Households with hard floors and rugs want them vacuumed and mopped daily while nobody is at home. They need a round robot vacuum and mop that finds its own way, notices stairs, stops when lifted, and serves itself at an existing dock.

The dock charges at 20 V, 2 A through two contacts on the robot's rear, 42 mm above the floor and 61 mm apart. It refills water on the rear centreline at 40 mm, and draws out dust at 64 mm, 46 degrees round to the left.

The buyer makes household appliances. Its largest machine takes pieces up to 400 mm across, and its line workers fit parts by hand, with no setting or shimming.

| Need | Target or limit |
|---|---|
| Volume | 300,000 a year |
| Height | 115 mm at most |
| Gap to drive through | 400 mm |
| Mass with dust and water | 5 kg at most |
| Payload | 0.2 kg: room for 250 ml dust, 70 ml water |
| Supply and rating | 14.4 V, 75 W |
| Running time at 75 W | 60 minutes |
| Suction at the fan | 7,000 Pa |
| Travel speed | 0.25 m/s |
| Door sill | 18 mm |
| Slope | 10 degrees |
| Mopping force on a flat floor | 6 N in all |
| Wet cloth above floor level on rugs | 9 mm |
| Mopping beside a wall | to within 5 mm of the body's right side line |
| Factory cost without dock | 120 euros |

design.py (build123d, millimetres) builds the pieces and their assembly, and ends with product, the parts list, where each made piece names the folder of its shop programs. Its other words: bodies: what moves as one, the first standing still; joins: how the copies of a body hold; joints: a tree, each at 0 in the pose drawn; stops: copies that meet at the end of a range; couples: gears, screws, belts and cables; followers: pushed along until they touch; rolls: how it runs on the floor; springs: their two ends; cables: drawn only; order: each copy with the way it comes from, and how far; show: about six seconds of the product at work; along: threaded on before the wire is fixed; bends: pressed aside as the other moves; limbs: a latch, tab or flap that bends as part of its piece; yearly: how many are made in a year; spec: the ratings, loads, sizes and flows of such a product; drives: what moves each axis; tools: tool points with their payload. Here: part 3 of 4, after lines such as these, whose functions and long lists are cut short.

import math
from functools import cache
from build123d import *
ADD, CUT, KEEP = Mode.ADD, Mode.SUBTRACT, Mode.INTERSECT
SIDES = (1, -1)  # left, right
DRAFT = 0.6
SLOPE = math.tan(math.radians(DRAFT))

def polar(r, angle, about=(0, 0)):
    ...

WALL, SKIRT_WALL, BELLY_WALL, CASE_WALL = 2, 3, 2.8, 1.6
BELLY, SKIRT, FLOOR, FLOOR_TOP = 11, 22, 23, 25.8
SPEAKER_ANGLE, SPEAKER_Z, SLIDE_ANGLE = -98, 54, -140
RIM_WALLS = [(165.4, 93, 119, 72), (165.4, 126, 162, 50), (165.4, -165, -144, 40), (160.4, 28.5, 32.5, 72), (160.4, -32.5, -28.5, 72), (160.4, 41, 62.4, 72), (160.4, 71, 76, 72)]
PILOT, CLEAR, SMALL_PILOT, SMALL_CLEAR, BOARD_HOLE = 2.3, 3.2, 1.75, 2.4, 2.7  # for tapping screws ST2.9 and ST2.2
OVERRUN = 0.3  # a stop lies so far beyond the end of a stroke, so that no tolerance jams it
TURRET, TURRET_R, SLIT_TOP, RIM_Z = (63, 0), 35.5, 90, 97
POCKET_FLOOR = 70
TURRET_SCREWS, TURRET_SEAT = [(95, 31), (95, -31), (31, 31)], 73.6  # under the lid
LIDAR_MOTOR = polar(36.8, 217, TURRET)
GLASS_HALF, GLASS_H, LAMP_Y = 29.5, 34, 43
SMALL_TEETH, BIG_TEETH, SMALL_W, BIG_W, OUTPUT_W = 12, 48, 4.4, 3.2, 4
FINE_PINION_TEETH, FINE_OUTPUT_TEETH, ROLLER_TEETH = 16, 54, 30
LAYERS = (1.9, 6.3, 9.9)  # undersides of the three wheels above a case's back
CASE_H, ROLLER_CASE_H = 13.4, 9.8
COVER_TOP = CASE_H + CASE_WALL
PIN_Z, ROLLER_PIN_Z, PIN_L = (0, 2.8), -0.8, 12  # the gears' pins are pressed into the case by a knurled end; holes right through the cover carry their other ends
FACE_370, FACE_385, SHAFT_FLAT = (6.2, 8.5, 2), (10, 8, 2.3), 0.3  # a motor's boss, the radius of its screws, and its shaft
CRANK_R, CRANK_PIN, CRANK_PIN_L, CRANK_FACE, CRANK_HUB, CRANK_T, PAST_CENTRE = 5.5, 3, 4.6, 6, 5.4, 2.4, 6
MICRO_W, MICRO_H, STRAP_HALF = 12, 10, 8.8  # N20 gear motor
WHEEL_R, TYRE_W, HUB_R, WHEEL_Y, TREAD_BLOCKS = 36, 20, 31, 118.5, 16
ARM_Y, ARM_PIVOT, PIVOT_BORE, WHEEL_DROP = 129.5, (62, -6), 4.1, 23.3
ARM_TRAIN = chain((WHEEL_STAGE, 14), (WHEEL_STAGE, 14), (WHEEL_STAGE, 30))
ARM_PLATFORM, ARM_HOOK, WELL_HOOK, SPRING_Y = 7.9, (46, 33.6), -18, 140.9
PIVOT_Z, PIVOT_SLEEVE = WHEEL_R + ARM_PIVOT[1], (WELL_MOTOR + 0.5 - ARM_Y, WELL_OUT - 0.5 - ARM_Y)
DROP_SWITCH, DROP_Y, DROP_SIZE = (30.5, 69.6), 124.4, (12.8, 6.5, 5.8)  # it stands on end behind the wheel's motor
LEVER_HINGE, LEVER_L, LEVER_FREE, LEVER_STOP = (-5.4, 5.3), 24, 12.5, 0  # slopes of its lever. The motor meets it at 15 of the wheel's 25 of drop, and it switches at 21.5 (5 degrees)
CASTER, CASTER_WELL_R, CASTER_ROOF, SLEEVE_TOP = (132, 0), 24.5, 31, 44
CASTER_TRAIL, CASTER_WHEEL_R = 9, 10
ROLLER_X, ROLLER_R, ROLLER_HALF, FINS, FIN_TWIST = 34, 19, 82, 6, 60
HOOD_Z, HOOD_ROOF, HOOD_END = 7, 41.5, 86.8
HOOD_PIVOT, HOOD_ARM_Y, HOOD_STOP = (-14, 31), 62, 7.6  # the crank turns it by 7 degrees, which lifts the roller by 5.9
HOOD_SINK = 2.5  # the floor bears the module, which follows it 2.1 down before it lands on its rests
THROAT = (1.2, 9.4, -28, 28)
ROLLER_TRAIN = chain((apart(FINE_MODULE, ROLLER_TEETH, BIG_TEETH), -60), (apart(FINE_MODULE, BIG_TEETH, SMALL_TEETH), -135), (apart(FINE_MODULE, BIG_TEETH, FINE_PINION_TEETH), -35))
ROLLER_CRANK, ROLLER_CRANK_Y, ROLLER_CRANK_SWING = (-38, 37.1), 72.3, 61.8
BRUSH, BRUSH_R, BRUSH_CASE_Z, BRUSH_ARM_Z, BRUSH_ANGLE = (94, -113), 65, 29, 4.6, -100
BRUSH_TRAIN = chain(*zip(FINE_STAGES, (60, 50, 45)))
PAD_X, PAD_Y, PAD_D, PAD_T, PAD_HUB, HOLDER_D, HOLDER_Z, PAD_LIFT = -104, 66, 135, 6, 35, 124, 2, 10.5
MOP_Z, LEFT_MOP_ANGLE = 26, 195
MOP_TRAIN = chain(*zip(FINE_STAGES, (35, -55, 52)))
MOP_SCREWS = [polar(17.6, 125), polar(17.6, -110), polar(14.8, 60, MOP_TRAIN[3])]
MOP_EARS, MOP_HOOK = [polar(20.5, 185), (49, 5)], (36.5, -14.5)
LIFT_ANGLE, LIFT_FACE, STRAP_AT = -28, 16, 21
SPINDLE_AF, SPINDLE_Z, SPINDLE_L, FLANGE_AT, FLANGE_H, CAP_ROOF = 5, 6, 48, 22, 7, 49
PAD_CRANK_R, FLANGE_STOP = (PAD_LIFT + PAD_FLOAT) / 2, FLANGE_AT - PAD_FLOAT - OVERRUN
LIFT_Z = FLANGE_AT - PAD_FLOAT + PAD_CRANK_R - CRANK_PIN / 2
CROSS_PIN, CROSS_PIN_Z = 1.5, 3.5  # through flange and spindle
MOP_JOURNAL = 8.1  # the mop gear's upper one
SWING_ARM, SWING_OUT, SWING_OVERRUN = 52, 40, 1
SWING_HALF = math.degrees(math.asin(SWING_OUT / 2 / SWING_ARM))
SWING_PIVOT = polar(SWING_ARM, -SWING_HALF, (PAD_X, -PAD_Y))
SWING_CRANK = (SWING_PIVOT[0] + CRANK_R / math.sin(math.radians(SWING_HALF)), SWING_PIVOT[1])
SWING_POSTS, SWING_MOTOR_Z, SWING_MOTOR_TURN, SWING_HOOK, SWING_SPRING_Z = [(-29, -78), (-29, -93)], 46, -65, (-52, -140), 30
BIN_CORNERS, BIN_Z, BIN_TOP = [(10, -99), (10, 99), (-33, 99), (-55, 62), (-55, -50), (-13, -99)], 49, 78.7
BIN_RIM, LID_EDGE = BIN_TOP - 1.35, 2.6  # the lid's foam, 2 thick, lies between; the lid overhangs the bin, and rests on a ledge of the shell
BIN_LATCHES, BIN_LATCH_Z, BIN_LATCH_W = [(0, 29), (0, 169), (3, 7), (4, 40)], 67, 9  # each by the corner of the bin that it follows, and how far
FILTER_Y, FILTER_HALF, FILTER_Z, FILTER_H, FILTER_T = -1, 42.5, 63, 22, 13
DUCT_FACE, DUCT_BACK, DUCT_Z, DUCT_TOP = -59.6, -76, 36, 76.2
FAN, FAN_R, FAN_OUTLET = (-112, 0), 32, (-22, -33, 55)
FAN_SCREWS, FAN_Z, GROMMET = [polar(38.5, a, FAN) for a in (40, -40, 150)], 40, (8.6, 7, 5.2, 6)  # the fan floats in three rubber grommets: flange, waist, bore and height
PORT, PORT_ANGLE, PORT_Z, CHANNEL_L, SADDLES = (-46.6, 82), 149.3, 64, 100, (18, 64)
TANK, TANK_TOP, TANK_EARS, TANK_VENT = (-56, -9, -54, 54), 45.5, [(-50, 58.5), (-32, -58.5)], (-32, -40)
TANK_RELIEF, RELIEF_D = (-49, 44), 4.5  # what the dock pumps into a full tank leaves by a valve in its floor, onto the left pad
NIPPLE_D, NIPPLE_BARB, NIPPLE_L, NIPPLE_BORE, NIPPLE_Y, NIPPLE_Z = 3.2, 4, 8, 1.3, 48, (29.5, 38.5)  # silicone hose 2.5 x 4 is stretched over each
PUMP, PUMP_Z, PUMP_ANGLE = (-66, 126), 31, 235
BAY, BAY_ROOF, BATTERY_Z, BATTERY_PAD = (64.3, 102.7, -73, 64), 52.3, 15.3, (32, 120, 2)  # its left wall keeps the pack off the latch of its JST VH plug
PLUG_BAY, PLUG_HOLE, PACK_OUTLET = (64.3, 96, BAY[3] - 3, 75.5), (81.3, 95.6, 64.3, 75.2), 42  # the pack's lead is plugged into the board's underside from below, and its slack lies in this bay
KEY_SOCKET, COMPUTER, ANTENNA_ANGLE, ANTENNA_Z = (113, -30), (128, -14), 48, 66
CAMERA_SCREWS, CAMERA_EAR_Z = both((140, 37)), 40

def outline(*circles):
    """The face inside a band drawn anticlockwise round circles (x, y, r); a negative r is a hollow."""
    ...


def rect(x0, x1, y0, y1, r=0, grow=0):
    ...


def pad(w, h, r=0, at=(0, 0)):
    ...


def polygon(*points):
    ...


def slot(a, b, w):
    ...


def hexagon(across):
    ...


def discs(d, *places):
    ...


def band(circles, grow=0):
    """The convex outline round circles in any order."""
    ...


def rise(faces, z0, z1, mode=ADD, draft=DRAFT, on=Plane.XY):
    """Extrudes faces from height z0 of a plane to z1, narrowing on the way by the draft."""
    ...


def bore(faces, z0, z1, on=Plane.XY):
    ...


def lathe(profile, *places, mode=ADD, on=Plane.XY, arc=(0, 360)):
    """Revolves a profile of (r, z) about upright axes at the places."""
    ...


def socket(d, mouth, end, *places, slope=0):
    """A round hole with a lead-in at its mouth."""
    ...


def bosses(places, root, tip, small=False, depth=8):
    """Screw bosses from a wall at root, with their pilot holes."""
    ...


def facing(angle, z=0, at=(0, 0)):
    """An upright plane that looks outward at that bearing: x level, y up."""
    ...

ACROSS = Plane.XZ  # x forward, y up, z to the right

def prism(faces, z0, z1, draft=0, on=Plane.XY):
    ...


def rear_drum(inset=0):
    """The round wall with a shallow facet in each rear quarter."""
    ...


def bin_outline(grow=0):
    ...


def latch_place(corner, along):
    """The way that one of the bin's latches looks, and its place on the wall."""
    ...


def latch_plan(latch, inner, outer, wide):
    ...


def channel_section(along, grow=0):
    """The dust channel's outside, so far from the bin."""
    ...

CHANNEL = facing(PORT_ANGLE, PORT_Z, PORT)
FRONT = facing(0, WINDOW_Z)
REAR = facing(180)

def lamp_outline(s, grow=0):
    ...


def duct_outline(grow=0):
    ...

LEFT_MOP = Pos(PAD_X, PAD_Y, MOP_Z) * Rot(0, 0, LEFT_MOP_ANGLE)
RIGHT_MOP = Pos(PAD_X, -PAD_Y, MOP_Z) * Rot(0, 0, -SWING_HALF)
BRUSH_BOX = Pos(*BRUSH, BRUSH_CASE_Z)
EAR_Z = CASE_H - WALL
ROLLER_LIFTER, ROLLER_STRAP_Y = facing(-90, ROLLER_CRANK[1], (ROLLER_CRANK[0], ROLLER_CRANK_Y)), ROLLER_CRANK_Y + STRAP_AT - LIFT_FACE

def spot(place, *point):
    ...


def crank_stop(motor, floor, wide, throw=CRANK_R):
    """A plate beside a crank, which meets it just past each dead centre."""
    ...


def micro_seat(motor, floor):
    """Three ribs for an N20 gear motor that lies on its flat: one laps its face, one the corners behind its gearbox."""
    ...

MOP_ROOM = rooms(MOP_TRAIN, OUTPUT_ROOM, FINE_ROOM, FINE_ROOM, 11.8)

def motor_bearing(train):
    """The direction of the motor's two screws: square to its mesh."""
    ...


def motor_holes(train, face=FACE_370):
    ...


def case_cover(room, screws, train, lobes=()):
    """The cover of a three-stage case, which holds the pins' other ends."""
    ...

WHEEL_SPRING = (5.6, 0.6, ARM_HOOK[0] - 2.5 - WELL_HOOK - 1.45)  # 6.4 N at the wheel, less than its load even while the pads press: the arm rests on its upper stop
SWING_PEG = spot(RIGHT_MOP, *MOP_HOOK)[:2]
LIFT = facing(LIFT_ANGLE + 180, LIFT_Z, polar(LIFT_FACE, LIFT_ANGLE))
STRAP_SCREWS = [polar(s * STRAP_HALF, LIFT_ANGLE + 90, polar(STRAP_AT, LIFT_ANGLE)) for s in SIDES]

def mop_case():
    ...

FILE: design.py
def make_right_mop_case():
    """It swings on its eye; the crank's pin bears on the tail."""
    eye = (SWING_ARM, 0)
    with BuildPart() as box:
        rise([slot(eye, (42, 7), 3), slot(eye, (37, -3), 3), rect(SWING_ARM, SWING_ARM + 21, -4.3, -CRANK_PIN / 2)] + discs(8.6, eye), CASE_H, 5)
        rise(slot(MOP_HOOK, (32, -10), 5), EAR_Z, CASE_H, draft=0)
        rise(discs(3, MOP_HOOK), EAR_Z, 1)
        mop_case()
        socket(4.08, 5, CASE_H, eye)
    return box.part


def make_mop_cover():
    thrust = LAYERS[0] + OUTPUT_W + 0.15
    with BuildPart() as cover:
        rise(discs(11.6), CASE_H, thrust)  # the mop gear's upper bearing, which also keeps it down; cut away beside the next gear
        rise(Rot(0, 0, math.degrees(math.atan2(*MOP_TRAIN[1][::-1]))) * rect(1.5, 8, -8, 8), thrust, LAYERS[2], CUT)
        case_cover(MOP_ROOM, MOP_SCREWS, MOP_TRAIN, [(STRAP_SCREWS[1], 3.4), (polar(33, LIFT_ANGLE), 8.2)])
        rise(discs(MOP_JOURNAL + 0.1), thrust, COVER_TOP, CUT)
        bore(motor_holes(MOP_TRAIN), CASE_H, COVER_TOP)
        micro_seat(LIFT, COVER_TOP)
        crank_stop(LIFT, COVER_TOP, 5, PAD_CRANK_R)
        bosses(STRAP_SCREWS, COVER_TOP, LIFT_Z + MICRO_H / 2, small=True, depth=11)
    return cover.part


def cap_window():
    half, top = PAD_CRANK_R + CRANK_PIN / 2 + 0.6, LIFT_Z + PAD_CRANK_R + 3
    return prism(polygon((-half - 0.3, COVER_TOP - 1), (half + 0.3, COVER_TOP - 1), (half, top), (-half, top)), 4, 30, on=facing(LIFT_ANGLE))


def make_spring_cap():
    stop = FLANGE_AT + FLANGE_H + PAD_LIFT + OVERRUN
    with BuildPart() as cap:
        rise(band([(0, 0, 11.6)] + [(*at, 2.6) for at in MOP_SCREWS[:2]]), COVER_TOP, COVER_TOP + CASE_WALL, draft=0)
        rise(discs(23), COVER_TOP, CAP_ROOF + CASE_WALL)
        rise(discs(19.8), COVER_TOP, CAP_ROOF, CUT)
        rise(discs(7.2), CAP_ROOF, stop)  # guides the spring and ends the lift
        rise(discs(4.2), stop, CAP_ROOF, CUT)
        add(cap_window(), mode=CUT)
        bore(discs(SMALL_CLEAR, *MOP_SCREWS[:2]), COVER_TOP, COVER_TOP + CASE_WALL)
    return cap.part


def make_lift_flange():
    with BuildPart() as flange:
        lathe([(0, 0), (9.3, 0), (9.3, 2), (4.1, 2), (4, FLANGE_H), (0, FLANGE_H)])
        bore(hexagon(SPINDLE_AF + 0.05), 0, FLANGE_H - 1)
        bore(discs(CROSS_PIN, (0, CROSS_PIN_Z)), -5, 5, ACROSS)
    return flange.part


SPINDLE_HOLE = MOP_Z + FLANGE_AT + CROSS_PIN_Z - SPINDLE_Z


def make_spindle():
    with BuildPart() as spindle:
        rise(hexagon(SPINDLE_AF), 0, SPINDLE_L, draft=0)
        bore(discs(CROSS_PIN, (0, SPINDLE_HOLE)), -5, 5, ACROSS)
    return spindle.part


def make_pad_holder():
    r, hub, top = HOLDER_D / 2, PAD_HUB / 2, PAD_T + 2.5
    with BuildPart() as holder:
        lathe([(0, HOLDER_Z), (5.5, HOLDER_Z), (6.3, HOLDER_Z + 0.5), (7.2, HOLDER_Z + 0.5), (8, HOLDER_Z), (hub - 0.8, HOLDER_Z), (hub - 0.05, HOLDER_Z + 0.7), (hub, PAD_T), (r, PAD_T), (r - 0.05, 9.8), (r - 0.7, 10.5), (r - 2, 10.5), (r - 2.2, top), (r - 4.5, top), (r - 4.7, 9.8), (r - 6, 9.8), (r - 6.2, top),
               (hub - 1.7, top), (hub - 1.8, HOLDER_Z + 1.9), (5.1, HOLDER_Z + 1.9), (5, 12), (0, 12)])
        rise([Rot(0, 0, a) * rect(4.5, hub - 1, -0.6, 0.6) for a in range(0, 360, 60)], HOLDER_Z + 1.9, top)
        bore(hexagon(SPINDLE_AF + 0.12), SPINDLE_Z, 12)
        bore(discs(5.05), SPINDLE_Z - 3, SPINDLE_Z)  # the magnet's seat
        for a in range(0, 360, 60):  # water drips through these onto the pad
            lathe([(32, PAD_T), (40, PAD_T), (40, top), (32, top)], mode=CUT, arc=(a + 8, a + 52))
    return holder.part


def make_mop_pad():
    with BuildPart() as cloth:
        rise(discs(PAD_D), 0, PAD_T, draft=0)
        bore(discs(PAD_HUB - 0.5), 0, PAD_T)
    return cloth.part


SWING_MOTOR = Pos(*SWING_CRANK, SWING_MOTOR_Z) * Rot(0, 0, SWING_MOTOR_TURN) * Rot(180, 0, 0)


def make_swing_bracket():
    plate = SWING_MOTOR_Z - CASE_WALL
    with BuildPart() as bracket:
        rise(band([(*SWING_PIVOT, 4.3), (*SWING_CRANK, 8.5)] + [(*at, 3) for at in SWING_POSTS]), plate, SWING_MOTOR_Z, draft=0)
        rise(discs(8, SWING_PIVOT), plate, MOP_Z + CASE_H + 0.2)
        rise(Pos(*SWING_CRANK) * rect(-6.2, -3.7, -1.75, 1.75), plate, SWING_MOTOR_Z - CRANK_FACE)  # meets the crank just past each dead centre
        socket(4.05, MOP_Z + CASE_H + 0.2, plate + 0.4, SWING_PIVOT)
        bore(discs(5.7, SWING_CRANK) + discs(1.8, *[spot(SWING_MOTOR, s * 4.5, 0)[:2] for s in SIDES]) + discs(SMALL_CLEAR, *SWING_POSTS), plate, SWING_MOTOR_Z)
    return bracket.part


# Bin, ducts and tank

FILTER = facing(180, FILTER_Z, (0, FILTER_Y))
BIN_WALL, BIN_LEAD, BIN_BACK, CHIMNEY_H, GRIP, GRIP_DEPTH = 1.8, 1.6, 57.7, 15, (-12, 6, -20, 20), 6
FLAP_WINDOW, FLAP, FLAP_PLATE, FLAP_DROP, CHANNEL_START = (19, 13), (25.4, 19, 0.5), (25, 16, 0.3), 1.2, 0.85
FLAP_DEPTH = 1  # of the recess in which flap and plate lie
# Foam seals, each squeezed by a third: width, height and thickness, and the window. The duct's laps the filter's frame and keeps it in.
DUCT_SEAL, DUCT_WINDOW = (2 * FILTER_HALF + 4.4, FILTER_H + 4.4, 3), (2 * FILTER_HALF - 2, FILTER_H - 2)
PORT_SEAL, PORT_WINDOW = (33, 24, 1.5), (27, 18)
LID_SEAL, PLENUM_SEAL, FAN_SEAL = (0.45, -2.6, 2), (0.7, -2.4, 2), (40, 28, 3)  # the first two from how far outside their walls to how far inside; the fan's by its diameters
ON_PORT = CHANNEL.offset(-SLOPE * (BIN_TOP - PORT_Z)).location * Rot(DRAFT, 0, 0)  # the bin's wall there


def flap_window():
    """With the recess for the flap."""
    along = facing(180, PORT_Z, PORT)
    return prism(pad(*FLAP_WINDOW, 3), -9, 70, on=along) + (prism(pad(23.6, FLAP[1] + 0.6, 2, (0, -FLAP_DROP)), -12, 70, on=along) & ON_PORT * prism(pad(200, 60), -FLAP_DEPTH, 100))


def filter_seat(reach=60):
    """The filter's box, and the window in the shoulder that it stops on."""
    return prism(pad(2 * FILTER_HALF, FILTER_H, 2), BIN_BACK - FILTER_T, reach, on=FILTER) + prism(pad(*DUCT_WINDOW, 1), BIN_BACK - FILTER_T - 2, reach, on=FILTER)


def make_bin():
    with BuildPart() as box:
        rise(bin_outline(), BIN_TOP, BIN_Z + BIN_LEAD)
        rise(bin_outline(-SLOPE * (BIN_TOP - BIN_Z - BIN_LEAD)), BIN_Z + BIN_LEAD, BIN_Z, draft=45)  # leads it past the seals
        rise([latch_plan(latch, -1, 0.85, BIN_LATCH_W - 2) for latch in BIN_LATCHES], BIN_TOP, BIN_LATCH_Z)  # the lid's barbs catch under these
        rise(bin_outline(-BIN_WALL), BIN_TOP, BIN_Z + BIN_WALL, CUT)
        bore(bin_outline(3), BIN_RIM, BIN_TOP)
        rise(Pos(*PORT) * Rot(0, 0, PORT_ANGLE) * rect(-2.7, -1.4, -16, 16), BIN_Z + BIN_WALL, PORT_Z + 10.5)  # backs the flap's recess
        rise(rect(THROAT[0] - 1.8, THROAT[1] + 2.4, THROAT[2] - 1.8, THROAT[3] + 1.8, 1), BIN_Z + BIN_WALL, BIN_Z + CHIMNEY_H)  # the inlet's chimney keeps the dust in
        rise(rect(*THROAT, 1.5), BIN_Z, BIN_Z + CHIMNEY_H, CUT)
        rise(rect(0.6 - BIN_BACK, FILTER_T + 1.7 - BIN_BACK, FILTER_Y - FILTER_HALF - 1.8, FILTER_Y + FILTER_HALF + 1.8), BIN_Z + BIN_WALL, FILTER_Z + FILTER_H / 2 + 1.4)
        add([filter_seat(), flap_window()], mode=CUT)
    return box.part


def barb_windows():
    """The mould reaches the barbs of the bin's lid through these."""
    return prism([latch_plan(latch, -0.5, 1.25, BIN_LATCH_W - 3.9) for latch in BIN_LATCHES], BIN_TOP + BIN_WALL, BIN_LATCH_Z - 0.05, DRAFT)

def make_bin_lid():
    """Four latches hold it on its foam. A finger under the tails of the front two lifts them off, at 4 N each, and it swings open about the rear two."""
    top, z = BIN_TOP + BIN_WALL, BIN_LATCH_Z - 0.05
    blade = polygon((1.1, z - 5), (LID_EDGE - 0.15, z - 5), (LID_EDGE, BIN_TOP), (0.95, BIN_TOP))
    barb = polygon((0.05, z), (0.05, z - 0.5), (1.2, z - 2.5), (1.5, z - 2.5), (1.5, z))
    with BuildPart() as lid:
        rise(bin_outline(LID_EDGE), BIN_TOP, top, draft=0)
        add(prism(bin_outline(LID_SEAL[1] - 0.05), BIN_TOP, BIN_TOP - 2.8) - prism(outline(*[(x * 0.95 - 1, y * 0.98, 0.6) for x, y in BIN_CORNERS]), BIN_TOP, BIN_TOP - 2.8))
        rise(rect(*GRIP, 3.4, 1.4), BIN_TOP, top - GRIP_DEPTH - 1.6)  # a pocket for the fingertips under the handle; it turns the incoming air aside too
        rise(rect(*GRIP, 2), top, top - GRIP_DEPTH, CUT)
        for latch in BIN_LATCHES:
            angle, at = latch_place(*latch)
            side = facing(angle - 90, 0, at)
            add(prism(blade, -BIN_LATCH_W, BIN_LATCH_W, on=side) & prism(latch_plan(latch, -1, 4, BIN_LATCH_W), BIN_TOP, z - 6, DRAFT))
            rise(barb, 2.2 - BIN_LATCH_W / 2, BIN_LATCH_W / 2 - 2.2, draft=0, on=side)
        add(barb_windows(), mode=CUT)
    return lid.part


def foam_ring(plan, outer, inner, thickness):
    with BuildPart() as foam:
        rise(plan(outer), 0, thickness, draft=0)
        bore(plan(inner), 0, thickness)
    return foam.part


def make_lid_gasket():
    return foam_ring(bin_outline, *LID_SEAL)


def make_plenum_gasket():
    return foam_ring(duct_outline, *PLENUM_SEAL)


def make_fan_gasket():
    return foam_ring(discs, *FAN_SEAL)


def make_bin_handle():
    with BuildPart() as handle:
        rise(rect(-41, -5, -67, 67, 4), 0, 1.2, draft=0)
    return handle.part


def make_bin_flap():
    with BuildPart() as flap:
        rise(pad(*FLAP[:2], 2.5), 0, FLAP[2], draft=0)
    return flap.part


def make_flap_plate():
    """It bridges the window, so that the robot's suction can't draw the flap in."""
    with BuildPart() as plate:
        rise(pad(*FLAP_PLATE[:2], 2.5), 0, FLAP_PLATE[2], draft=0)
    return plate.part


def hood_outline(grow=0):
    return rect(DUCT_BACK, DUCT_FACE, FILTER_Y - FILTER_HALF - 3.5, FILTER_Y + FILTER_HALF + 3.5, 1.2 - grow / 3, grow)


def make_fan_duct():
    with BuildPart() as duct:
        rise([duct_outline(PLENUM_SEAL[0]), slot(FAN_SCREWS[2], FAN, 9)], DUCT_Z, DUCT_Z + WALL, draft=0)
        rise(discs(GROMMET[2] + 0.1, *FAN_SCREWS), DUCT_Z + WALL, DUCT_Z + WALL + GROMMET[3])  # the screws bear on these sleeves, not on the fan
        rise(hood_outline(), DUCT_Z, DUCT_TOP)
        rise(hood_outline(-1.9), DUCT_Z, DUCT_TOP - 1.9, CUT)
        bore(discs(FAN_SEAL[1], FAN), DUCT_Z, DUCT_Z + WALL)
        rise(discs(CLEAR + 0.15, *FAN_SCREWS), DUCT_Z, DUCT_Z + WALL + GROMMET[3], CUT)
        bore(pad(*DUCT_WINDOW, 2), 58, 66, FILTER)
    return duct.part


def gasket(size, window):
    with BuildPart() as foam:
        rise(pad(*size[:2], 3), 0, size[2], draft=0)
        bore(pad(*window, 2), 0, size[2])
    return foam.part


def make_duct_gasket():
    return gasket(DUCT_SEAL, DUCT_WINDOW)


def make_port_gasket():
    return gasket(PORT_SEAL, PORT_WINDOW)


EXHAUST_L = 42


def make_exhaust_duct():
    with BuildPart() as duct:
        rise(pad(24, 26, 4), 0, EXHAUST_L)
        rise(pad(20.25, 22.25, 2), 0, EXHAUST_L, CUT)
    return duct.part


def channel_body(grow=0):
    with BuildPart() as body:
        for along in (CHANNEL_START, CHANNEL_L):
            with BuildSketch(Plane.XY.offset(along)):
                add(channel_section(along, grow))
        loft(ruled=True)
    return body.part


def channel_limit():
    return CHANNEL.location.inverse() * rear_drum(SKIRT_WALL + 0.2)


def make_dust_channel():
    """The dock empties the bin through this."""
    with BuildPart() as channel:
        add(channel_body())
        rise(pad(37.6, 2.1, 0, (0, -2.5)), 56, SADDLES[0] + 1.1)  # lugs that butt against the first saddle
        add(channel_body(-1.6), mode=CUT)
        add(channel_limit(), mode=KEEP)
    return channel.part


def make_tank():
    with BuildPart() as tank:
        rise([slot(at, (at[0], math.copysign(TANK[3], at[1])), 6.4) for at in TANK_EARS], TANK_TOP - WALL, TANK_TOP, draft=0)
        rise(rect(*TANK, 5), TANK_TOP, FLOOR_TOP + 0.1)
        barbed = [(0, -1.5), (NIPPLE_D / 2, -1.5), (NIPPLE_D / 2, NIPPLE_L - 3.5), (NIPPLE_BARB / 2, NIPPLE_L - 3.5), (NIPPLE_D / 2 - 0.3, NIPPLE_L), (0, NIPPLE_L)]
        lathe(barbed, *[(-NIPPLE_Y, z) for z in NIPPLE_Z], on=REAR.offset(-TANK[0]))
        rise(rect(*TANK, 3.3, -1.7), TANK_TOP, FLOOR_TOP + 1.8, CUT)
        bore(discs(NIPPLE_BORE, *[(-NIPPLE_Y, z) for z in NIPPLE_Z]), -TANK[0] - 3, -TANK[0] + NIPPLE_L, REAR)
        bore(discs(RELIEF_D - 0.2, TANK_RELIEF), FLOOR_TOP, FLOOR_TOP + 2)
        bore(discs(CLEAR, *TANK_EARS), TANK_TOP - WALL, TANK_TOP)
    return tank.part


def make_tank_lid():
    with BuildPart() as lid:
        rise(rect(*TANK, 5), TANK_TOP, TANK_TOP + 1.7, draft=0)
        add(prism(rect(*TANK, 3.25, -1.75), TANK_TOP, TANK_TOP - 1.2) - prism(rect(*TANK, 2.1, -2.9), TANK_TOP, TANK_TOP - 1.2))
        bore(discs(3, TANK_VENT), TANK_TOP, TANK_TOP + 2)  # under a membrane that passes air but no water
    return lid.part


def make_battery_pad():
    with BuildPart() as foam:
        rise(pad(*BATTERY_PAD[:2], 2), 0, BATTERY_PAD[2], draft=0)
    return foam.part


# Bought parts

def pan_head(d, length, head, high, point):
    """A pan head screw with a cross recess."""
    with BuildPart() as part:
        lathe([(0, -length), (d / 2 - point * 0.5, -length), (d / 2, point - length), (d / 2, 0), (head / 2, 0), (head / 2, high * 0.55), (head / 3, high), (0, high)])
        bore([pad(head / 2, head / 9), pad(head / 9, head / 2)], high * 0.4, high)
    return part.part


def tapping(d, length):
    return pan_head(d, length, *{2.9: (5.5, 2.4), 2.2: (4.2, 1.8)}[d], 0.8 * d)


def rod(d, length, bore_d=0):
    """A dowel or spring pin, magnet, bush, washer or disc."""
    edge = min(0.2, length / 4)
    with BuildPart() as part:
        lathe([(bore_d / 2, 0), (d / 2 - edge, 0), (d / 2, edge), (d / 2, length - edge), (d / 2 - edge, length), (bore_d / 2, length)])
    return part.part


def motor(d, length, face=FACE_370, encoder=False):
    """A brushed can motor: its face on z = 0."""
    r, boss, screw_r, way = d / 2, face[0] / 2, face[1], face[2] / 2 + 0.03
    with BuildPart() as can:
        lathe([(0, -length), (r - 0.5, -length), (r - 0.5, 3 - length), (r, 3 - length), (r, -0.8), (r - 0.8, 0), (boss, 0), (boss, 1.5), (way, 1.5), (way, 2 - length), (0, 2 - length)])
        lathe([(0, 4 - length), (r - 3, 4 - length), (r - 3, -4), (0, -4)], mode=CUT)
        bore(discs(2.5, (screw_r, 0), (-screw_r, 0)), -3, 0)
        rise([pad(0.5, 2, 0, (s * (r - 4), 0)) for s in SIDES], -length, -length - 2.5, draft=0)  # terminals
        if encoder:
            rise(discs(d - 3), -length - 1, -length - 2, draft=0)
            rise(discs(10), -length - 2, -length - 4, draft=0)
    return can.part


def rotor(d, length, face=FACE_370, tip=5.1):
    r, shaft = d / 2 - 3.4, face[2] / 2
    with BuildPart() as armature:
        lathe([(0, 2.2 - length), (shaft, 2.2 - length), (shaft, 4.4 - length), (3, 4.4 - length), (3, 7 - length), (r, 7 - length), (r, -4.4), (shaft, -4.4), (shaft, tip), (0, tip)])
        bore(rect(shaft - SHAFT_FLAT, 2, -2, 2), tip - BIG_W - 0.2, tip)
    return armature.part


def make_micro_motor():
    with BuildPart() as unit:
        rise(pad(MICRO_W, MICRO_H), 0, -9, draft=0)
        rise(discs(MICRO_W)[0] & pad(MICRO_W + 1, MICRO_H), -9, -24, draft=0)
        rise(discs(5) + [pad(0.4, 1.8, 0, (s * 4, 0)) for s in SIDES], -24, -26, draft=0)
        rise(discs(4), 0, 0.8, draft=0)
        bore(discs(3.06), -4, 1)
        bore(discs(1.6, (4.5, 0), (-4.5, 0)), -2, 0)
    return unit.part


def make_micro_shaft():
    with BuildPart() as shaft:
        rise(discs(3), -3.9, CRANK_FACE, draft=0)
        bore(rect(-2, 2, 1, 2), 1, CRANK_FACE)
    return shaft.part


def make_fan():
    x, y, z = FAN_OUTLET[0], FAN_OUTLET[1], FAN_OUTLET[2] - FAN_Z
    mouth = facing(-90, z, (x, 0))
    with BuildPart() as fan:
        lathe([(0, 0), (FAN_R - 2, 0), (FAN_R, 2), (FAN_R, 26), (FAN_R - 2, 28), (17, 28), (16, 34), (0, 34)])
        rise(pad(20.08, 22.08, 2), 0, 5 - y, draft=0, on=mouth)
        rise([slot((0, 0), (u - FAN[0], v - FAN[1]), 10.4) for u, v in FAN_SCREWS], 0, 2, draft=0)
        lathe([(0, 0), (14, 0), (14, 1.6), (FAN_R - 1.6, 2.4), (FAN_R - 1.6, 25), (13, 26), (13, 32), (1.55, 32), (1.55, 33), (0, 33)], mode=CUT)
        bore(pad(17, 19, 1), 0, 6 - y, mouth)
        bore(discs(GROMMET[1] - 0.1, *[(u - FAN[0], v - FAN[1]) for u, v in FAN_SCREWS]), 0, 2)
    return fan.part


def make_grommet():
    flange, waist, hole, height = GROMMET
    with BuildPart() as grommet:
        lathe([(hole / 2, 0), (flange / 2 - 0.3, 0), (flange / 2, 2), (waist / 2, 2), (waist / 2, 4), (flange / 2, 4), (waist / 2, height), (hole / 2, height)])
    return grommet.part


def make_impeller():
    with BuildPart() as impeller:
        lathe([(0, 6), (3, 6), (8, 13), (26, 13), (26, 14.2), (12.4, 14.2), (12.4, 31.5), (1.5, 31.5), (1.5, 32.9), (0, 32.9)])
        rise([Rot(0, 0, a) * slot((11, 0), (23, 10), 1) for a in range(0, 360, 40)], 4, 13.5, draft=0)
    return impeller.part


LIDAR_AT = (LIDAR_MOTOR[0] - TURRET[0], LIDAR_MOTOR[1] - TURRET[1])
HEAD_PULLEY, MOTOR_PULLEY, BELT_Z = 23, 3, 6.4


def make_lidar_base():
    feet = [(x - TURRET[0], y - TURRET[1]) for x, y in TURRET_SCREWS]
    with BuildPart() as base:
        rise([slot((0, 0), at, 7) for at in feet], 0, WALL, draft=0)
        rise(discs(64) + discs(20, LIDAR_AT), 0, 5, draft=0)
        rise(discs(18, LIDAR_AT), 0, -13, draft=0)  # motor
        rise(discs(15), 5, 11, draft=0)  # the head's bearing, with the power coil
        bore(discs(SMALL_CLEAR, *feet), 0, WALL)
        bore(discs(1.56, LIDAR_AT), -8, 5)
    return base.part


def make_lidar_head():
    with BuildPart() as head:
        lathe([(7.55, 5.1), (HEAD_PULLEY + 1, 5.1), (HEAD_PULLEY + 1, BELT_Z - 0.3), (HEAD_PULLEY, BELT_Z - 0.3), (HEAD_PULLEY, 8.8), (31.5, 9), (31.5, 24), (30.5, 25), (0, 25), (0, 11.1), (7.55, 11.1)])
        for y, d in ((-9, 4), (8, 6)):  # laser and receiver
            bore(discs(d, (y, 0)), 27, 33, facing(200, 16.5))
    return head.part


def make_lidar_pulley():
    with BuildPart() as pulley:
        lathe([(0, -7.9), (0.75, -7.9), (0.75, 5.2), (MOTOR_PULLEY + 0.8, 5.2), (MOTOR_PULLEY + 0.8, BELT_Z - 0.3), (MOTOR_PULLEY, BELT_Z - 0.3), (MOTOR_PULLEY, 8), (MOTOR_PULLEY + 0.8, 8), (MOTOR_PULLEY + 0.8, 8.6), (0, 8.6)])
    return pulley.part


def make_lidar_belt():
    wheels = [(0, 0, HEAD_PULLEY), (*LIDAR_AT, MOTOR_PULLEY)]
    with BuildPart() as belt:
        rise(band(wheels, 1.2), BELT_Z, BELT_Z + 1.2, draft=0)
        bore(band(wheels), BELT_Z, BELT_Z + 1.2)
    return belt.part


def make_battery():
    with BuildPart() as pack:
        for s in SIDES:
            rise(discs(18.6, *[(u * 9.2, 18.5 + v * 9.2) for u in SIDES for v in SIDES]), s * 0.6, s * 66.5, draft=0, on=ACROSS)
        rise(pad(30, 30, 5, (0, 18.5)), -67.5, 67.5, draft=0, on=ACROSS)
        rise(rect(-17.5, -5.5, 67, 74), PACK_OUTLET - BATTERY_Z, 33, draft=0)  # where its lead leaves
    return pack.part


def make_pump():
    with BuildPart() as pump:
        rise(slot((-16, 0), (16, 0), 7), 0, 2, draft=0)
        lathe([(0, 0), (12, 0), (12, 13), (10, 14), (10, 20), (7.8, 20), (7.8, 41), (0, 41)])
        rise(discs(NIPPLE_D, (-6, 7), (0, 7), (6, 7)), 0, 17, draft=0, on=facing(PUMP_ANGLE))  # one inlet, two outlets
        bore(discs(CLEAR, (-16, 0), (16, 0)), 0, 2)
    return pump.part


def make_camera():
    with BuildPart() as module:
        rise(rect(146, 157, -LAMP_Y - 4, LAMP_Y + 4, 1), 36, 68, draft=0)
        rise([slot(at, (148, at[1]), 7) for at in CAMERA_SCREWS], CAMERA_EAR_Z, CAMERA_EAR_Z + 2, draft=0)
        rise(discs(9, (-9, 0), (9, 0)) + [lamp_outline(s, -0.5) for s in SIDES], 157, 159, draft=0, on=FRONT)
        bore(discs(CLEAR, *CAMERA_SCREWS), CAMERA_EAR_Z, CAMERA_EAR_Z + 2)
    return module.part


def make_cliff_sensor():
    with BuildPart() as sensor:
        rise(slot((-5.5, 0), (5.5, 0), 9), 18.8, 35, draft=0)
        rise(pad(22.4, 4), FLOOR - 1.4, FLOOR, draft=0)
        for s in SIDES:  # barbs
            rise(polygon((s * 9.5, FLOOR_TOP + 0.05), (s * 10.5, FLOOR_TOP + 0.05), (s * 9.5, FLOOR_TOP + 4)), -1.2, 1.2, draft=0, on=ACROSS)
        rise(discs(5, (-4.2, 0), (4.2, 0)), 18.8, 17.8, draft=25)
    return sensor.part


def make_wall_sensor():
    with BuildPart() as sensor:
        rise(rect(-3, 6.5, -6, 6, 1), 0, 44, draft=0)
        rise(discs(6, (0, 20), (0, 34)), 6.5, 8, draft=0, on=facing(0))
        bore(discs(SMALL_PILOT), 0, 7.5)
    return sensor.part


def make_bumper_switch():
    """A light barrier: a boss of the bumper enters its fork, and breaks the beam after 1.1 mm."""
    with BuildPart() as switch:
        rise(rect(-10.4, -2.6, -6.1, 6.1), 0, 7, draft=0)
        bore(rect(-6.7, 0, -4.5, 4.5), 0, 7)
    return switch.part


def make_turret_switch():
    with BuildPart() as switch:
        rise(pad(4, 6), 0, 4, draft=0)
        bore(pad(4, 2.4), 1.2, 4)
    return switch.part


def make_antenna():
    """A flexible strip, stuck inside one of the chassis's rim walls."""
    r = RIM_WALLS[5][0]
    with BuildPart() as strip:
        lathe([(r + SLOPE * (z - FLOOR_TOP) - depth, z) for depth, z in ((0.3, ANTENNA_Z - 4.5), (0, ANTENNA_Z - 4.5), (0, ANTENNA_Z + 4.5), (0.3, ANTENNA_Z + 4.5))], arc=(ANTENNA_ANGLE - 5, ANTENNA_ANGLE + 5))
    return strip.part


def make_drop_switch():
    """The lever lies toward +y."""
    length, height, width = DROP_SIZE
    with BuildPart() as switch:
        rise(rect(-length / 2, length / 2, -1.5, height - 1.5, 0.4), -width / 2, width / 2, draft=0)
        rise([pad(0.5, 3.5, 0, (x, -3.25)) for x in (-5.08, 0, 5.08)], -0.6, 0.6, draft=0)
        bore(discs(2, (3.25, 0), (-3.25, 0)), -width / 2, width / 2)
        bore(discs(1.3, LEVER_HINGE), -1.7, 1.7)
    return switch.part


def make_drop_lever():
    with BuildPart() as lever:
        rise(discs(1.2, LEVER_HINGE) + [Pos(*LEVER_HINGE) * Rot(0, 0, LEVER_FREE) * rect(0, LEVER_L, -0.15, 0.15)], -1.6, 1.6, draft=0)
    return lever.part


def make_speaker():
    with BuildPart() as speaker:
        lathe([(0, 0), (6.75, 0), (6.75, 1.8), (11, 1.8), (14, 4.4), (14, 5), (12, 5), (5, 3.4), (0, 4)])
    return speaker.part


def make_receiver():
    with BuildPart() as receiver:
        rise(pad(8, 9, 1), 0, 6, draft=0)
    return receiver.part


def make_refill_valve():
    with BuildPart() as valve:
        lathe([(1.5, 3), (4, 3), (4, 0), (5.5, 0), (5.5, -1.5), (3.5, -1.5), (3.5, -8), (0, -8), (0, -6.5), (1.5, -6.5)])
        rise(discs(NIPPLE_D, (0, -5)), 2, 9, draft=0, on=facing(180))
        bore(discs(NIPPLE_BORE, (0, -5)), 0, 9, facing(180))
    return valve.part


def make_relief_valve():
    """Its flange lies on the tank's floor."""
    with BuildPart() as valve:
        lathe([(0, -2.4), (0, -4.4), (0.6, -4.4), (RELIEF_D / 2, -2.4), (RELIEF_D / 2, 0), (3.3, 0), (3.3, 0.8), (1.3, 0.8), (1.3, -1.6)])
    return valve.part


def make_filter():
    """32 pleats, 11.6 deep and 19 high: 140 cm2 of paper."""
    pitch, half = 2.5, FILTER_H / 2 - 1.5
    with BuildPart() as pack:
        rise(pad(2 * FILTER_HALF + 0.5, FILTER_H + 0.5, 2), 0, FILTER_T, draft=0)
        for z, way in ((0, 1), (FILTER_T, -1)):
            bore([polygon(*[(x - 0.9, z), (x + 0.9, z), (x, z + way * (FILTER_T - 1.4))][::way]) for x in (pitch * (k + 0.5 - way / 4) for k in range(-16, 16))], -half, half, ACROSS)
    return pack.part


# Where the copies stand

FLIP = Rot(180, 0, 0)
UP, DOWN, LEFT, RIGHT, AHEAD, BACK = (0, 0, 1), (0, 0, -1), (0, 1, 0), (0, -1, 0), (1, 0, 0), (-1, 0, 0)


def way(place, *direction):
    return tuple(round(b - a, 5) for a, b in zip(spot(place, 0, 0, 0), spot(place, *direction)))


def downward(places, z, frame=Pos()):
    return [frame * Pos(*at, z) for at in places]


def upward(places, z, frame=Pos()):
    return [frame * Pos(*at, z) * FLIP for at in places]


class Train:
    """A gear train from its output to its motor. pairs: the teeth in each mesh; motor: the height of its face, and whether it looks down."""

    def __init__(self, frame, centres, pairs, motor, face=FACE_370, pinion_z=LAYERS[2], pin_z=PIN_Z, turned=0):
        self.frame, self.centres, self.pairs, self.phases = frame, centres, pairs, [turned]
        for (x, y), (u, v), (a, b) in zip(centres, centres[1:], pairs):
            line = math.degrees(math.atan2(v - y, u - x))
            self.phases.append(line + 180 + 180 / b + (line - self.phases[-1]) * a / b)
        z, down = motor
        looks = FLIP if down else Pos()
        self.motor = frame * Pos(*centres[3], z) * Rot(0, 0, motor_bearing(centres)) * looks
        self.motor_screws = [self.motor * Pos(s * face[1], 0, CASE_WALL) for s in SIDES]
        self.rotor, self.pinion = self.shaft(3, z) * looks, self.shaft(3, pinion_z)
        self.pins = [frame * Pos(*at, height) for at, height in zip(centres[1:], pin_z)]

    def shaft(self, k, z):
        return self.frame * Pos(*self.centres[k], z) * Rot(0, 0, self.phases[k])

    def gears(self):
        return [self.shaft(k, LAYERS[k]) for k in (1, 2)]


def arm_points(points, s):
    return [(x, -s * y) for x, y in points]


WHEEL_PAIRS = [(BIG_TEETH, SMALL_TEETH)] * 3
FINE_PAIRS = [(FINE_OUTPUT_TEETH, SMALL_TEETH), (BIG_TEETH, SMALL_TEETH), (BIG_TEETH, FINE_PINION_TEETH)]
ARMS = [Train(Plane((0, s * ARM_Y, WHEEL_R), x_dir=AHEAD, z_dir=(0, s, 0)).location, arm_points(ARM_TRAIN, s), WHEEL_PAIRS, (ARM_PLATFORM, False)) for s in SIDES]
MOPS = [Train(frame, MOP_TRAIN, FINE_PAIRS, (COVER_TOP, True)) for frame in (LEFT_MOP, RIGHT_MOP)]
SWEEP = Train(BRUSH_BOX, BRUSH_TRAIN, FINE_PAIRS, (COVER_TOP, True), turned=BRUSH_ANGLE)
ROLL = Train(Plane((ROLLER_X, HOOD_END, ROLLER_R), x_dir=AHEAD, z_dir=LEFT).location, ROLLER_TRAIN, [(ROLLER_TEETH, BIG_TEETH), (BIG_TEETH, SMALL_TEETH), (BIG_TEETH, FINE_PINION_TEETH)],
             (0, False), FACE_385, LAYERS[1], [ROLLER_PIN_Z] * 2)
ROLLER = Plane((ROLLER_X, 0, ROLLER_R), x_dir=AHEAD, z_dir=LEFT).location
MICRO_MOTORS = [mop.frame * LIFT.location for mop in MOPS] + [ROLLER_LIFTER.location, SWING_MOTOR]
MICRO_SHAFTS = [place * Rot(0, 0, turn) for place, turn in zip(MICRO_MOTORS, (-90, -90, ROLLER_CRANK_SWING - 90, SWING_HALF + 90 + SWING_MOTOR_TURN))]
CASTER_AXLE = Plane((CASTER[0] - CASTER_TRAIL, 0, CASTER_WHEEL_R), x_dir=AHEAD, z_dir=LEFT).location
BRUSH_HUB = Pos(*BRUSH) * Rot(0, 0, BRUSH_ANGLE)
DROP_SWITCHES = [Plane((DROP_SWITCH[0], s * DROP_Y, DROP_SWITCH[1]), x_dir=DOWN, z_dir=RIGHT).location for s in SIDES]
LIDAR = Pos(*TURRET, POCKET_FLOOR)
FAN_SEAT = Pos(*FAN, FAN_Z)
SWING_LINE = facing(math.degrees(math.atan2(SWING_PEG[1] - SWING_HOOK[1], SWING_PEG[0] - SWING_HOOK[0])), SWING_SPRING_Z, SWING_HOOK).offset(1.45).location
WHEEL_SPRINGS = [facing(0, WHEEL_R + ARM_HOOK[1], (WELL_HOOK + 1.45, s * SPRING_Y)).location for s in SIDES]
TILT = Rot(-DRAFT, 0, 0)  # onto a wall that leans in toward its top
GASKET = facing(0, FILTER_Z, (DUCT_FACE - SLOPE * (FILTER_Z - DUCT_Z), FILTER_Y)).location * TILT


def named(piece, *numbers):
    return [f"{piece}-{k}" for k in numbers]


def count(piece, last, first=1):
    return named(piece, *range(first, last + 1))


def made(material, finish, **more):
    return {"material": material, "finish": finish, **more}


def bought(name, material, finish, grams, **more):
    return {"bought": name, "material": material, "finish": finish, "grams": grams, **more}


def tapped(d, pitch, x, deep):
    return [{"male": False, "d": d, "pitch": pitch, "from": [s * x, 0, 0], "to": [s * x, 0, -deep]} for s in SIDES]


def motor_pieces(piece, name, grams, face=FACE_370):
    name += f", {face[2]} mm D shaft"
    return {f"{piece} motor": bought(name, "steel", "zinc steel", grams * 0.7, threads=tapped(2.5, 0.45, face[1], 3)), f"{piece} rotor": bought(name, "steel", "copper", grams * 0.3)}


WHITE, BLACK, GREY, DARK_GREY, GEAR_WHITE, SMOKED = "#f3f1ef plastic", "#19191b plastic", "#77787b plastic", "#3a3b3e plastic", "#e9e6dc plastic", "#0d0c0e plastic"
CASE_BLUE, GEAR_GREY = "#33405f plastic", "#b9c0c4 plastic"
MADE = {
    "Chassis": made("PC-ABS", BLACK), "Shell": made("PC-ABS", WHITE), "Lid": made("PC-ABS", WHITE), "Bottom cover": made("PC-ABS", BLACK),
    "Left trim": made("ABS", "#d9d7dc plastic"), "Right trim": made("ABS", "#d9d7dc plastic"),
    "Turret cover": made("PC", WHITE), "Turret cap": made("PC", WHITE), "Cap spring": made("spring steel", "steel"), "Microphone board": made("FR4", "green"),
    "Turret rim": made("PC", "#c3a68f plastic"), "Turret disc": made("aluminium 5052-H32", "#b9a28c anodised aluminium"),
    "Button pad": made("silicone", "#efedeb rubber"), "Button board": made("FR4", "green"), "Main board": made("FR4", "green"),
    "Bumper": made("PC-ABS", WHITE), "Bumper strip": made("ABS", BLACK), "Bumper spring": made("stainless spring steel 301", "stainless steel", flexible=True),
    "Bezel": made("ABS", BLACK), "Front glass": made("PC", "#2b211b plastic"), "Lamp lens": made("PC", "#d9d9d2 plastic"), "Side window": made("PC", SMOKED),
    "Rear bracket": made("ABS", WHITE), "Rear window": made("PC", SMOKED), "Contact": made("brass C260", "nickel"),
    "Counterweight": made("sintered steel", "zinc steel"), "Battery pad": made("foam", "black foam"),
    "Left arm": made("PA6-GF30", BLACK), "Right arm": made("PA6-GF30", BLACK), "Left arm cover": made("PA6-GF30", BLACK), "Right arm cover": made("PA6-GF30", BLACK),
    "Wheel gear": made("acetal (POM)", GEAR_WHITE), "Axle gear": made("PA6-GF30", GEAR_GREY), "Wheel pinion": made("sintered steel", "steel"),
    "Axle": made("cold-heading steel C10C", "nickel"), "Pivot pin": made("cold-heading steel C10C", "nickel"), "Hub": made("ABS", BLACK), "Tyre": made("TPE", "#232325 rubber"), "Wheel spring": made("spring steel", "steel"),
    "Caster fork": made("PA6", BLACK), "Caster wheel": made("acetal (POM)", DARK_GREY), "Caster stem": made("cold-heading steel C10C", "nickel"), "Caster axle": made("cold-heading steel C10C", "nickel"),
    "Gear pin": made("cold-heading steel C10C", "nickel"), "Fine gear": made("acetal (POM)", GEAR_WHITE), "Fine pinion": made("sintered steel", "steel"), "Roller pinion": made("sintered steel", "steel"), "Crank": made("PA6-GF30", GEAR_GREY), "Pad crank": made("PA6-GF30", GEAR_GREY), "Motor strap": made("ABS", GREY),
    "Roller housing": made("ABS", BLACK), "Roller guard": made("ABS", "#242426 plastic"), "Guard lip": made("rubber EPDM", "#9a9ca3 rubber"),
    "Roller core": made("ABS", GREY), "Roller sleeve": made("TPE", "#3d3d40 rubber"), "Roller end": made("acetal (POM)", DARK_GREY),
    "Roller case": made("PA6-GF30", CASE_BLUE), "Roller case cover": made("PA6-GF30", CASE_BLUE), "Roller idler": made("PA6", GEAR_GREY), "Roller gear": made("acetal (POM)", GEAR_WHITE),
    "Bellows": made("silicone", "grey rubber", flexible=True), "Trunnion cap": made("ABS", GREY),
    "Brush case": made("PA6-GF30", CASE_BLUE), "Brush case cover": made("PA6-GF30", CASE_BLUE), "Brush gear": made("PA6", GEAR_GREY), "Brush hub": made("PA6", "#242426 plastic"),
    "Left mop case": made("PA6-GF30", DARK_GREY), "Right mop case": made("PA6-GF30", DARK_GREY), "Mop cover": made("PA6-GF30", DARK_GREY), "Spring cap": made("ABS", GREY),
    "Mop gear": made("acetal (POM)", GEAR_WHITE), "Spindle": made("stainless steel 430", "stainless steel"), "Lift flange": made("PA6", GEAR_GREY), "Mop spring": made("spring steel", "steel"),
    "Pad holder": made("ABS", "#4a4a4e plastic"), "Mop pad": made("fabric", "#aaa6a1 fabric"), "Swing bracket": made("PA6-GF30", GREY), "Swing spring": made("spring steel", "steel"),
    "Bin": made("PC", "clear"), "Bin lid": made("PC", "clear"), "Bin handle": made("ABS", WHITE), "Bin flap": made("rubber EPDM", "black rubber"), "Flap plate": made("stainless steel 304", "stainless steel"),
    "Lid gasket": made("foam", "black foam"), "Plenum gasket": made("foam", "black foam"), "Fan gasket": made("foam", "black foam"),
    "Fan duct": made("ABS", GREY), "Duct gasket": made("foam", "black foam"), "Port gasket": made("foam", "black foam"), "Exhaust duct": made("ABS", DARK_GREY), "Dust channel": made("ABS", BLACK),
    "Tank": made("PP", "#d5e2e8 plastic"), "Tank lid": made("PP", "#d5e2e8 plastic")}
MICRO, FAN_UNIT, LIDAR_UNIT = "micro metal gear motor N20, 6 V, 30 rpm, D shaft 3 x 6", "brushless suction fan motor 14.4 V 45 W, 7000 Pa, with its controller", "360 degree lidar module 5 V 2 W, with its motor and belt"
LEVER_SWITCH = "microswitch 12.8 x 6.5 x 5.8 with a 24 mm lever, 3 A, on a lead with a keyed plug"
BOUGHT = {
    **motor_pieces("Wheel", "brushed DC motor 370, 14.4 V 6 W, 6000 rpm, stall 0.02 N m 1.6 A, with magnetic encoder", 58),
    **motor_pieces("Mop", "brushed DC motor 370, 14.4 V 7 W, 12000 rpm, stall 0.025 N m 2.5 A", 52),
    **motor_pieces("Brush", "brushed DC motor 320, 14.4 V 2 W, 11000 rpm, stall 0.006 N m 0.6 A", 30),
    **motor_pieces("Roller", "brushed DC motor 385, 14.4 V 13 W, 11400 rpm, stall 0.06 N m 5 A", 76, FACE_385),
    "Micro motor": bought(MICRO, "steel", "brass", 9.5, threads=tapped(1.6, 0.35, 4.5, 1.5)), "Micro shaft": bought(MICRO, "steel", "steel", 0.5),
    "Fan": bought(FAN_UNIT, "PBT-GF30", BLACK, 150), "Impeller": bought(FAN_UNIT, "aluminium", "aluminium", 45),
    "Lidar base": bought(LIDAR_UNIT, "PC", BLACK, 95), "Lidar head": bought(LIDAR_UNIT, "PC", SMOKED, 70), "Lidar pulley": bought(LIDAR_UNIT, "brass", "brass", 1.1), "Lidar belt": bought(LIDAR_UNIT, "rubber", "black rubber", 0.4),
    "Battery": bought("lithium-ion pack 14.4 V 6400 mAh, eight 18650 cells, with protection board, thermistor, and a lead with a VH plug", "steel", "#2f62b4 plastic", 420),
    "Pump": bought("twin-channel peristaltic pump 5 V 1 W", "acetal", GEAR_WHITE, 48), "Refill valve": bought("refill check valve in an ABS body, with an elbow for 2.5 mm hose", "ABS", GREY, 2),
    "Camera": bought("obstacle module 5 V 1.5 W: colour and infrared cameras, line lasers, two LED lamps", "PC", BLACK, 48),
    "Cliff sensor": bought("infrared cliff sensor 3.3 V in a clip-in case", "PC", "#55575c plastic", 4), "Wall sensor": bought("infrared wall distance sensor 3.3 V", "ABS", BLACK, 8),
    "Carpet sensor": bought("ultrasonic carpet sensor 300 kHz, 10 mm", "aluminium", "aluminium", 3), "Bumper switch": bought("slotted optical switch 3.3 V", "ABS", BLACK, 1),
    "Drop switch": bought(LEVER_SWITCH, "PBT-GF30", BLACK, 0.5), "Drop lever": bought(LEVER_SWITCH, "stainless steel 301", "stainless steel", 0.1),
    "Turret switch": bought("slotted optical switch 3.3 V, 4 x 6 x 4, on a lead with a keyed plug", "ABS", BLACK, 0.2), "Antenna": bought("self-adhesive flexible Wi-Fi antenna 28 x 9, with coaxial lead and U.FL plug", "copper", BLACK, 0.6),
    "Receiver": bought("infrared docking receiver 3.3 V", "ABS", BLACK, 1),
    "Speaker": bought("voice speaker in a closed can, 28 mm, 8 ohm, 1 W", "steel", "zinc steel", 5.5), "Filter": bought("pleated EPA filter 85 x 22 x 13 in a rubber frame, with a mesh pre-filter", "rubber", "#ece7d6 paper", 14),
    "Tuft": bought("tuft of nylon bristles", "PA6", "#4b4642 plastic", 0.4, flexible=True),
    "Axle bush": bought("sintered bronze bush 5 x 9 x 8", "sintered bronze", "bronze", 2.3), "Roller bush": bought("sintered bronze bush 8 x 12 x 3", "sintered bronze", "bronze", 1.2),
    "Thrust washer": bought("PTFE washer 8.3 x 14 x 0.5", "PTFE", "white plastic", 0.1), "Vent membrane": bought("weldable vent membrane on a PP backing, 8 mm", "PP", "white plastic", 0.02),
    "Grommet": bought("anti-vibration grommet 5.2 x 7 x 6", "rubber", "black rubber", 0.2), "Relief valve": bought("duckbill relief valve 4.5 mm, opens at 0.1 bar", "silicone", "red rubber", 0.1),
    "Hook tape": bought("self-adhesive hook tape, die-cut ring 114 x 86", "PA6", BLACK, 2.2),
    "Cross pin": bought("slotted spring pin ISO 8752 1.5 x 8, heavy duty, 1.58 kN", "spring steel", "oiled spring steel", 0.07, flexible=True),
    # The machine screws in the motors have a patch of thread lock; the tapping screws lock in the threads that they form.
    **{piece: {"bought": name, **({"finish": "blackened steel"} if piece in ("Cover screw", "Bracket screw", "Strip screw", "Shell screw") else {})} for name, pieces in {
        "ISO2338 4x20": ["Swing pin"],
        "MAGNET 6x2": ["Lid magnet", "Shell magnet"], "MAGNET 5x3": ["Pad magnet"], "ISO7045 M2.5x4": ["Motor screw"], "ISO7045 M1.6x3": ["Micro screw"],
        "TAPPING 2.9x9.5": ["Shell screw", "Cover screw", "Mount screw", "Bracket screw", "Pump screw"], "TAPPING 2.9x16": ["Fan screw"], "ISO7089 M3": ["Fan washer"], "TAPPING 2.9x22": ["Weight screw"],
        "TAPPING 2.2x6.5": ["Case screw", "Strap screw", "Board screw", "Button screw", "Holder screw"], "TAPPING 2.2x9.5": ["Cap screw", "Turret screw", "Strip screw", "Sensor screw"]}.items() for piece in pieces}}

CRANKS = count("Pad crank", 2) + count("Crank", 2)  # on the four micro motors
bodies = {"frame": ["Chassis-1"]}
joints, couples, followers, stops, springs, drives, joins, order = [], [], [], [], [], [], [], []


def joint(name, on, copies, at, axis, kind="hinge", **more):
    bodies[name] = copies
    joints.append({"name": name, "type": kind, "on": on, "moves": name, "at": list(at), "axis": list(axis), **more})


def join(how, base, *copies):
    joins.extend([copy, base, how] for copy in copies)


def put(copies, source=None, travel=100, **more):
    return {"put": [copies] if isinstance(copies, str) else copies, **({"from": list(source), "travel": travel} if source else {}), **more}


def group(name, steps, source, travel=110):
    return [{"group": name, "steps": steps}, put("@" + name, source, travel)]


def gearing(name, on, train, axis, gears, rotor):
    """The three shafts behind a driven joint; gears run from the output's to the motor's pinion."""
    driver = name
    for k, (shaft, (a, b)) in enumerate(zip(("second shaft", "first shaft", "rotor"), train.pairs), 1):
        joint(f"{name} {shaft}", on, [gears[k]] + [rotor] * (k == 3), spot(train.frame, *train.centres[k], LAYERS[1]), axis)
        couples.append({"follows": f"{name} {shaft}", "drive": driver, "ratio": -a / b, "between": [gears[k], gears[k - 1]]})
        driver = f"{name} {shaft}"
    join("glue", rotor, gears[3])


def crank(name, on, k, axis, dead_centres, stop):
    """It runs to a stop just past either dead centre, where the load keeps it. Its current rises there: the controller cuts it, and knows from the time whether the stroke was whole.
    On 5 V its motor gives five sixths of its rating."""
    ends = [dead_centres[0] - PAST_CENTRE, dead_centres[1] + PAST_CENTRE]
    joint(name, on, [f"Micro shaft-{k}", CRANKS[k - 1]], spot(MICRO_MOTORS[k - 1], 0, 0, 0), axis, range=ends)
    stops.extend({"joint": name, "at": end, "between": [CRANKS[k - 1], stop]} for end in ends)
    join("press", f"Micro shaft-{k}", CRANKS[k - 1])
    drives.append({"joint": name, "by": [f"Micro motor-{k}", f"Micro shaft-{k}"], "rated": 0.05, "peak": 0.18, "speed": 150, "brake": False})


def micro_group(k):
    return [put([f"Micro motor-{k}", f"Micro shaft-{k}"]), put(CRANKS[k - 1], way(MICRO_MOTORS[k - 1], 0, 0, 1), 15)]


def motor_steps(piece, k, screws, gear, train):
    """A motor onto its plate, then its screws and pinion from the other side."""
    ahead = way(train.motor, 0, 0, 1)
    return [put([f"{piece} motor-{k}", f"{piece} rotor-{k}"], [-v for v in ahead], 50), put(named("Motor screw", screws, screws + 1), ahead, 20), put(gear, ahead, 20)]


# Caster, sensors and small fittings
joint("caster swivel", "frame", ["Caster fork-1", "Caster stem-1", "Caster axle-1"], (*CASTER, CASTER_ROOF), UP)
joint("caster wheel", "caster swivel", ["Caster wheel-1"], spot(CASTER_AXLE, 0, 0, 0), LEFT)

join("press", "Caster fork-1", "Caster stem-1", "Caster axle-1")
join("snap", "Chassis-1", "Bumper spring-1", *count("Cliff sensor", 4))
join("glue", "Chassis-1", "Antenna-1")
join("glue", "Chassis-1", "Speaker-1", "Carpet sensor-1", *count("Bumper switch", 2))
join("press", "Chassis-1", "Swing pin-1")
order += [put("Chassis-1"), *group("caster", [put("Caster fork-1"), put("Caster wheel-1", DOWN, 30), put("Caster axle-1", LEFT, 45)], DOWN, 50), put("Caster stem-1", UP, 40),
          put(count("Cliff sensor", 4) + ["Carpet sensor-1"], DOWN, 60), put(count("Bumper switch", 2) + ["Bumper spring-1", "Wall sensor-1", "Counterweight-1", "Swing pin-1"], UP),
          put("Sensor screw-1", DOWN, 20), put(count("Weight screw", 2), UP), put("Speaker-1", (*polar(1, SPEAKER_ANGLE), 0), 20), put("Antenna-1", (*polar(-1, ANTENNA_ANGLE), 0), 20)]

# Drive wheels
for k, (side, s, train) in enumerate(zip(("left", "right"), SIDES, ARMS), 1):
    arm, cover, out, inward = f"{side.title()} arm-1", f"{side.title()} arm cover-1", (0, s, 0), (0, -s, 0)
    pins, screws = named("Gear pin", 2 * k - 1, 2 * k), count("Case screw", 3 * k, 3 * k - 2)
    gears = [f"Axle gear-{k}", *named("Wheel gear", 2 * k - 1, 2 * k), f"Wheel pinion-{k}"]
    joint(f"{side} suspension", "frame", [arm, cover, f"Axle bush-{k}", f"Wheel motor-{k}", *pins, *screws, *named("Motor screw", 2 * k - 1, 2 * k)], (ARM_PIVOT[0], s * ARM_Y, PIVOT_Z), RIGHT,
          range=[0, WHEEL_DROP], holds_by="load", lifted=True)
    stops += [{"joint": f"{side} suspension", "at": end, "between": [arm, "Chassis-1"]} for end in (0, WHEEL_DROP)]
    springs.append({"copy": f"Wheel spring-{k}", "from": ["frame", spot(WHEEL_SPRINGS[k - 1], 0, 0, 0)], "to": [f"{side} suspension", spot(WHEEL_SPRINGS[k - 1], 0, 0, WHEEL_SPRING[2])]})
    joint(f"{side} wheel", f"{side} suspension", [f"Hub-{k}", f"Tyre-{k}", f"Axle-{k}", gears[0]], (0, s * WHEEL_Y, WHEEL_R), LEFT)
    gearing(f"{side} wheel", f"{side} suspension", train, LEFT, gears, f"Wheel rotor-{k}")
    drives.append({"joint": f"{side} wheel", "by": [f"Wheel motor-{k}", f"Wheel rotor-{k}"], "rated": 0.2, "peak": 0.78, "speed": 480, "brake": False})
    switch = [f"Drop switch-{k}", f"Drop lever-{k}"]
    joint(f"{side} drop switch", "frame", switch[1:], spot(DROP_SWITCHES[k - 1], *LEVER_HINGE, 0), RIGHT, range=[LEVER_STOP - LEVER_FREE, 0])
    followers.append({"joint": f"{side} drop switch", "between": [switch[1], f"Wheel motor-{k}"], "toward": 1})
    join("press", arm, f"Axle bush-{k}", *pins)
    join("press", f"Axle-{k}", f"Hub-{k}", gears[0])
    join("overmould", f"Hub-{k}", f"Tyre-{k}")
    order += [put(switch, UP, 40), *group(f"{side} wheel module", [
        put(arm), put(f"Axle bush-{k}", inward, 20), put(pins, out, 30), *motor_steps("Wheel", k, 2 * k - 1, gears[3], train),
        *group(f"{side} tyred wheel", [put(f"Hub-{k}"), put(f"Tyre-{k}", out, 30), put(f"Axle-{k}", inward, 50)], inward, 50),
        *[put(gear, out, 30) for gear in gears[:3]], put(cover, out, 30), put(screws, out, 20)], DOWN, 90), put(f"Pivot pin-{k}", out, 80), put(f"Wheel spring-{k}", UP, 30)]

# Roller module
roller_gears = ["Roller gear-1", "Roller idler-1", "Fine gear-7", "Roller pinion-1"]
roller_screws, roller_pins = named("Case screw", 12, 13), named("Gear pin", 11, 12)
joint("roller lift", "frame", ["Roller housing-1", "Roller guard-1", "Guard lip-1", "Bellows-1", "Roller case-1", "Roller case cover-1", "Roller motor-1", *count("Roller bush", 2), *roller_pins,
                               *roller_screws, *named("Holder screw", 1, 2), *named("Motor screw", 11, 12)], (HOOD_PIVOT[0], 0, HOOD_PIVOT[1]), RIGHT, range=[-HOOD_SINK, HOOD_STOP], lifted=True)
stops += [{"joint": "roller lift", "at": end, "between": ["Roller housing-1", "Chassis-1"]} for end in (-HOOD_SINK, HOOD_STOP)]
joint("roller", "roller lift", ["Roller core-1", "Roller sleeve-1", *count("Roller end", 2), roller_gears[0]], (ROLLER_X, 0, ROLLER_R), LEFT)
gearing("roller", "roller lift", ROLL, LEFT, roller_gears, "Roller rotor-1")
drives.append({"joint": "roller", "by": ["Roller motor-1", "Roller rotor-1"], "rated": 0.055, "peak": 0.19, "speed": 7800, "brake": False})
crank("roller lift crank", "frame", 3, LEFT, (ROLLER_CRANK_SWING - 180, ROLLER_CRANK_SWING), "Chassis-1")
followers.append({"joint": "roller lift", "between": ["Roller housing-1", "Crank-1"], "toward": -1})
join("press", "Roller case-1", *roller_pins)
join("press", "Roller core-1", *count("Roller end", 2))
join("overmould", "Roller core-1", "Roller sleeve-1")
join("press", "Roller housing-1", "Bellows-1")
join("snap", "Roller housing-1", "Roller guard-1")
join("glue", "Roller guard-1", "Guard lip-1")
order += [*group("roller module", [put("Roller housing-1"), put("Bellows-1", UP, 20), *group("roller gearbox", [
    put("Roller case-1"), put(roller_pins, LEFT, 20), *motor_steps("Roller", 1, 11, roller_gears[3], ROLL), *[put(roller_gears[k], LEFT, 20) for k in (0, 1, 2)],
    put("Roller case cover-1", LEFT, 20), put(roller_screws, LEFT, 20)], LEFT, 60), put(named("Holder screw", 1, 2), UP, 40)], UP),
    put(count("Trunnion cap", 2), UP), put(named("Holder screw", 3, 4), UP), *group("roller lifter", micro_group(3), UP), put("Motor strap-3", UP), put(named("Strap screw", 5, 6), UP),
    *group("water tank", [put("Tank-1"), put("Relief valve-1", UP, 30), put("Tank lid-1", UP, 20), put("Vent membrane-1", UP, 20)], UP), put(named("Mount screw", 1, 2), UP), put("Pump-1", UP), put(count("Pump screw", 2), UP)]
join("weld", "Tank lid-1", "Tank-1", "Vent membrane-1")
join("press", "Tank-1", "Relief valve-1")

# Mop drives: the right one swings
joint("pad swing", "frame", [], (*SWING_PIVOT, MOP_Z + CASE_H), UP, range=[-SWING_OVERRUN, 2 * SWING_HALF])
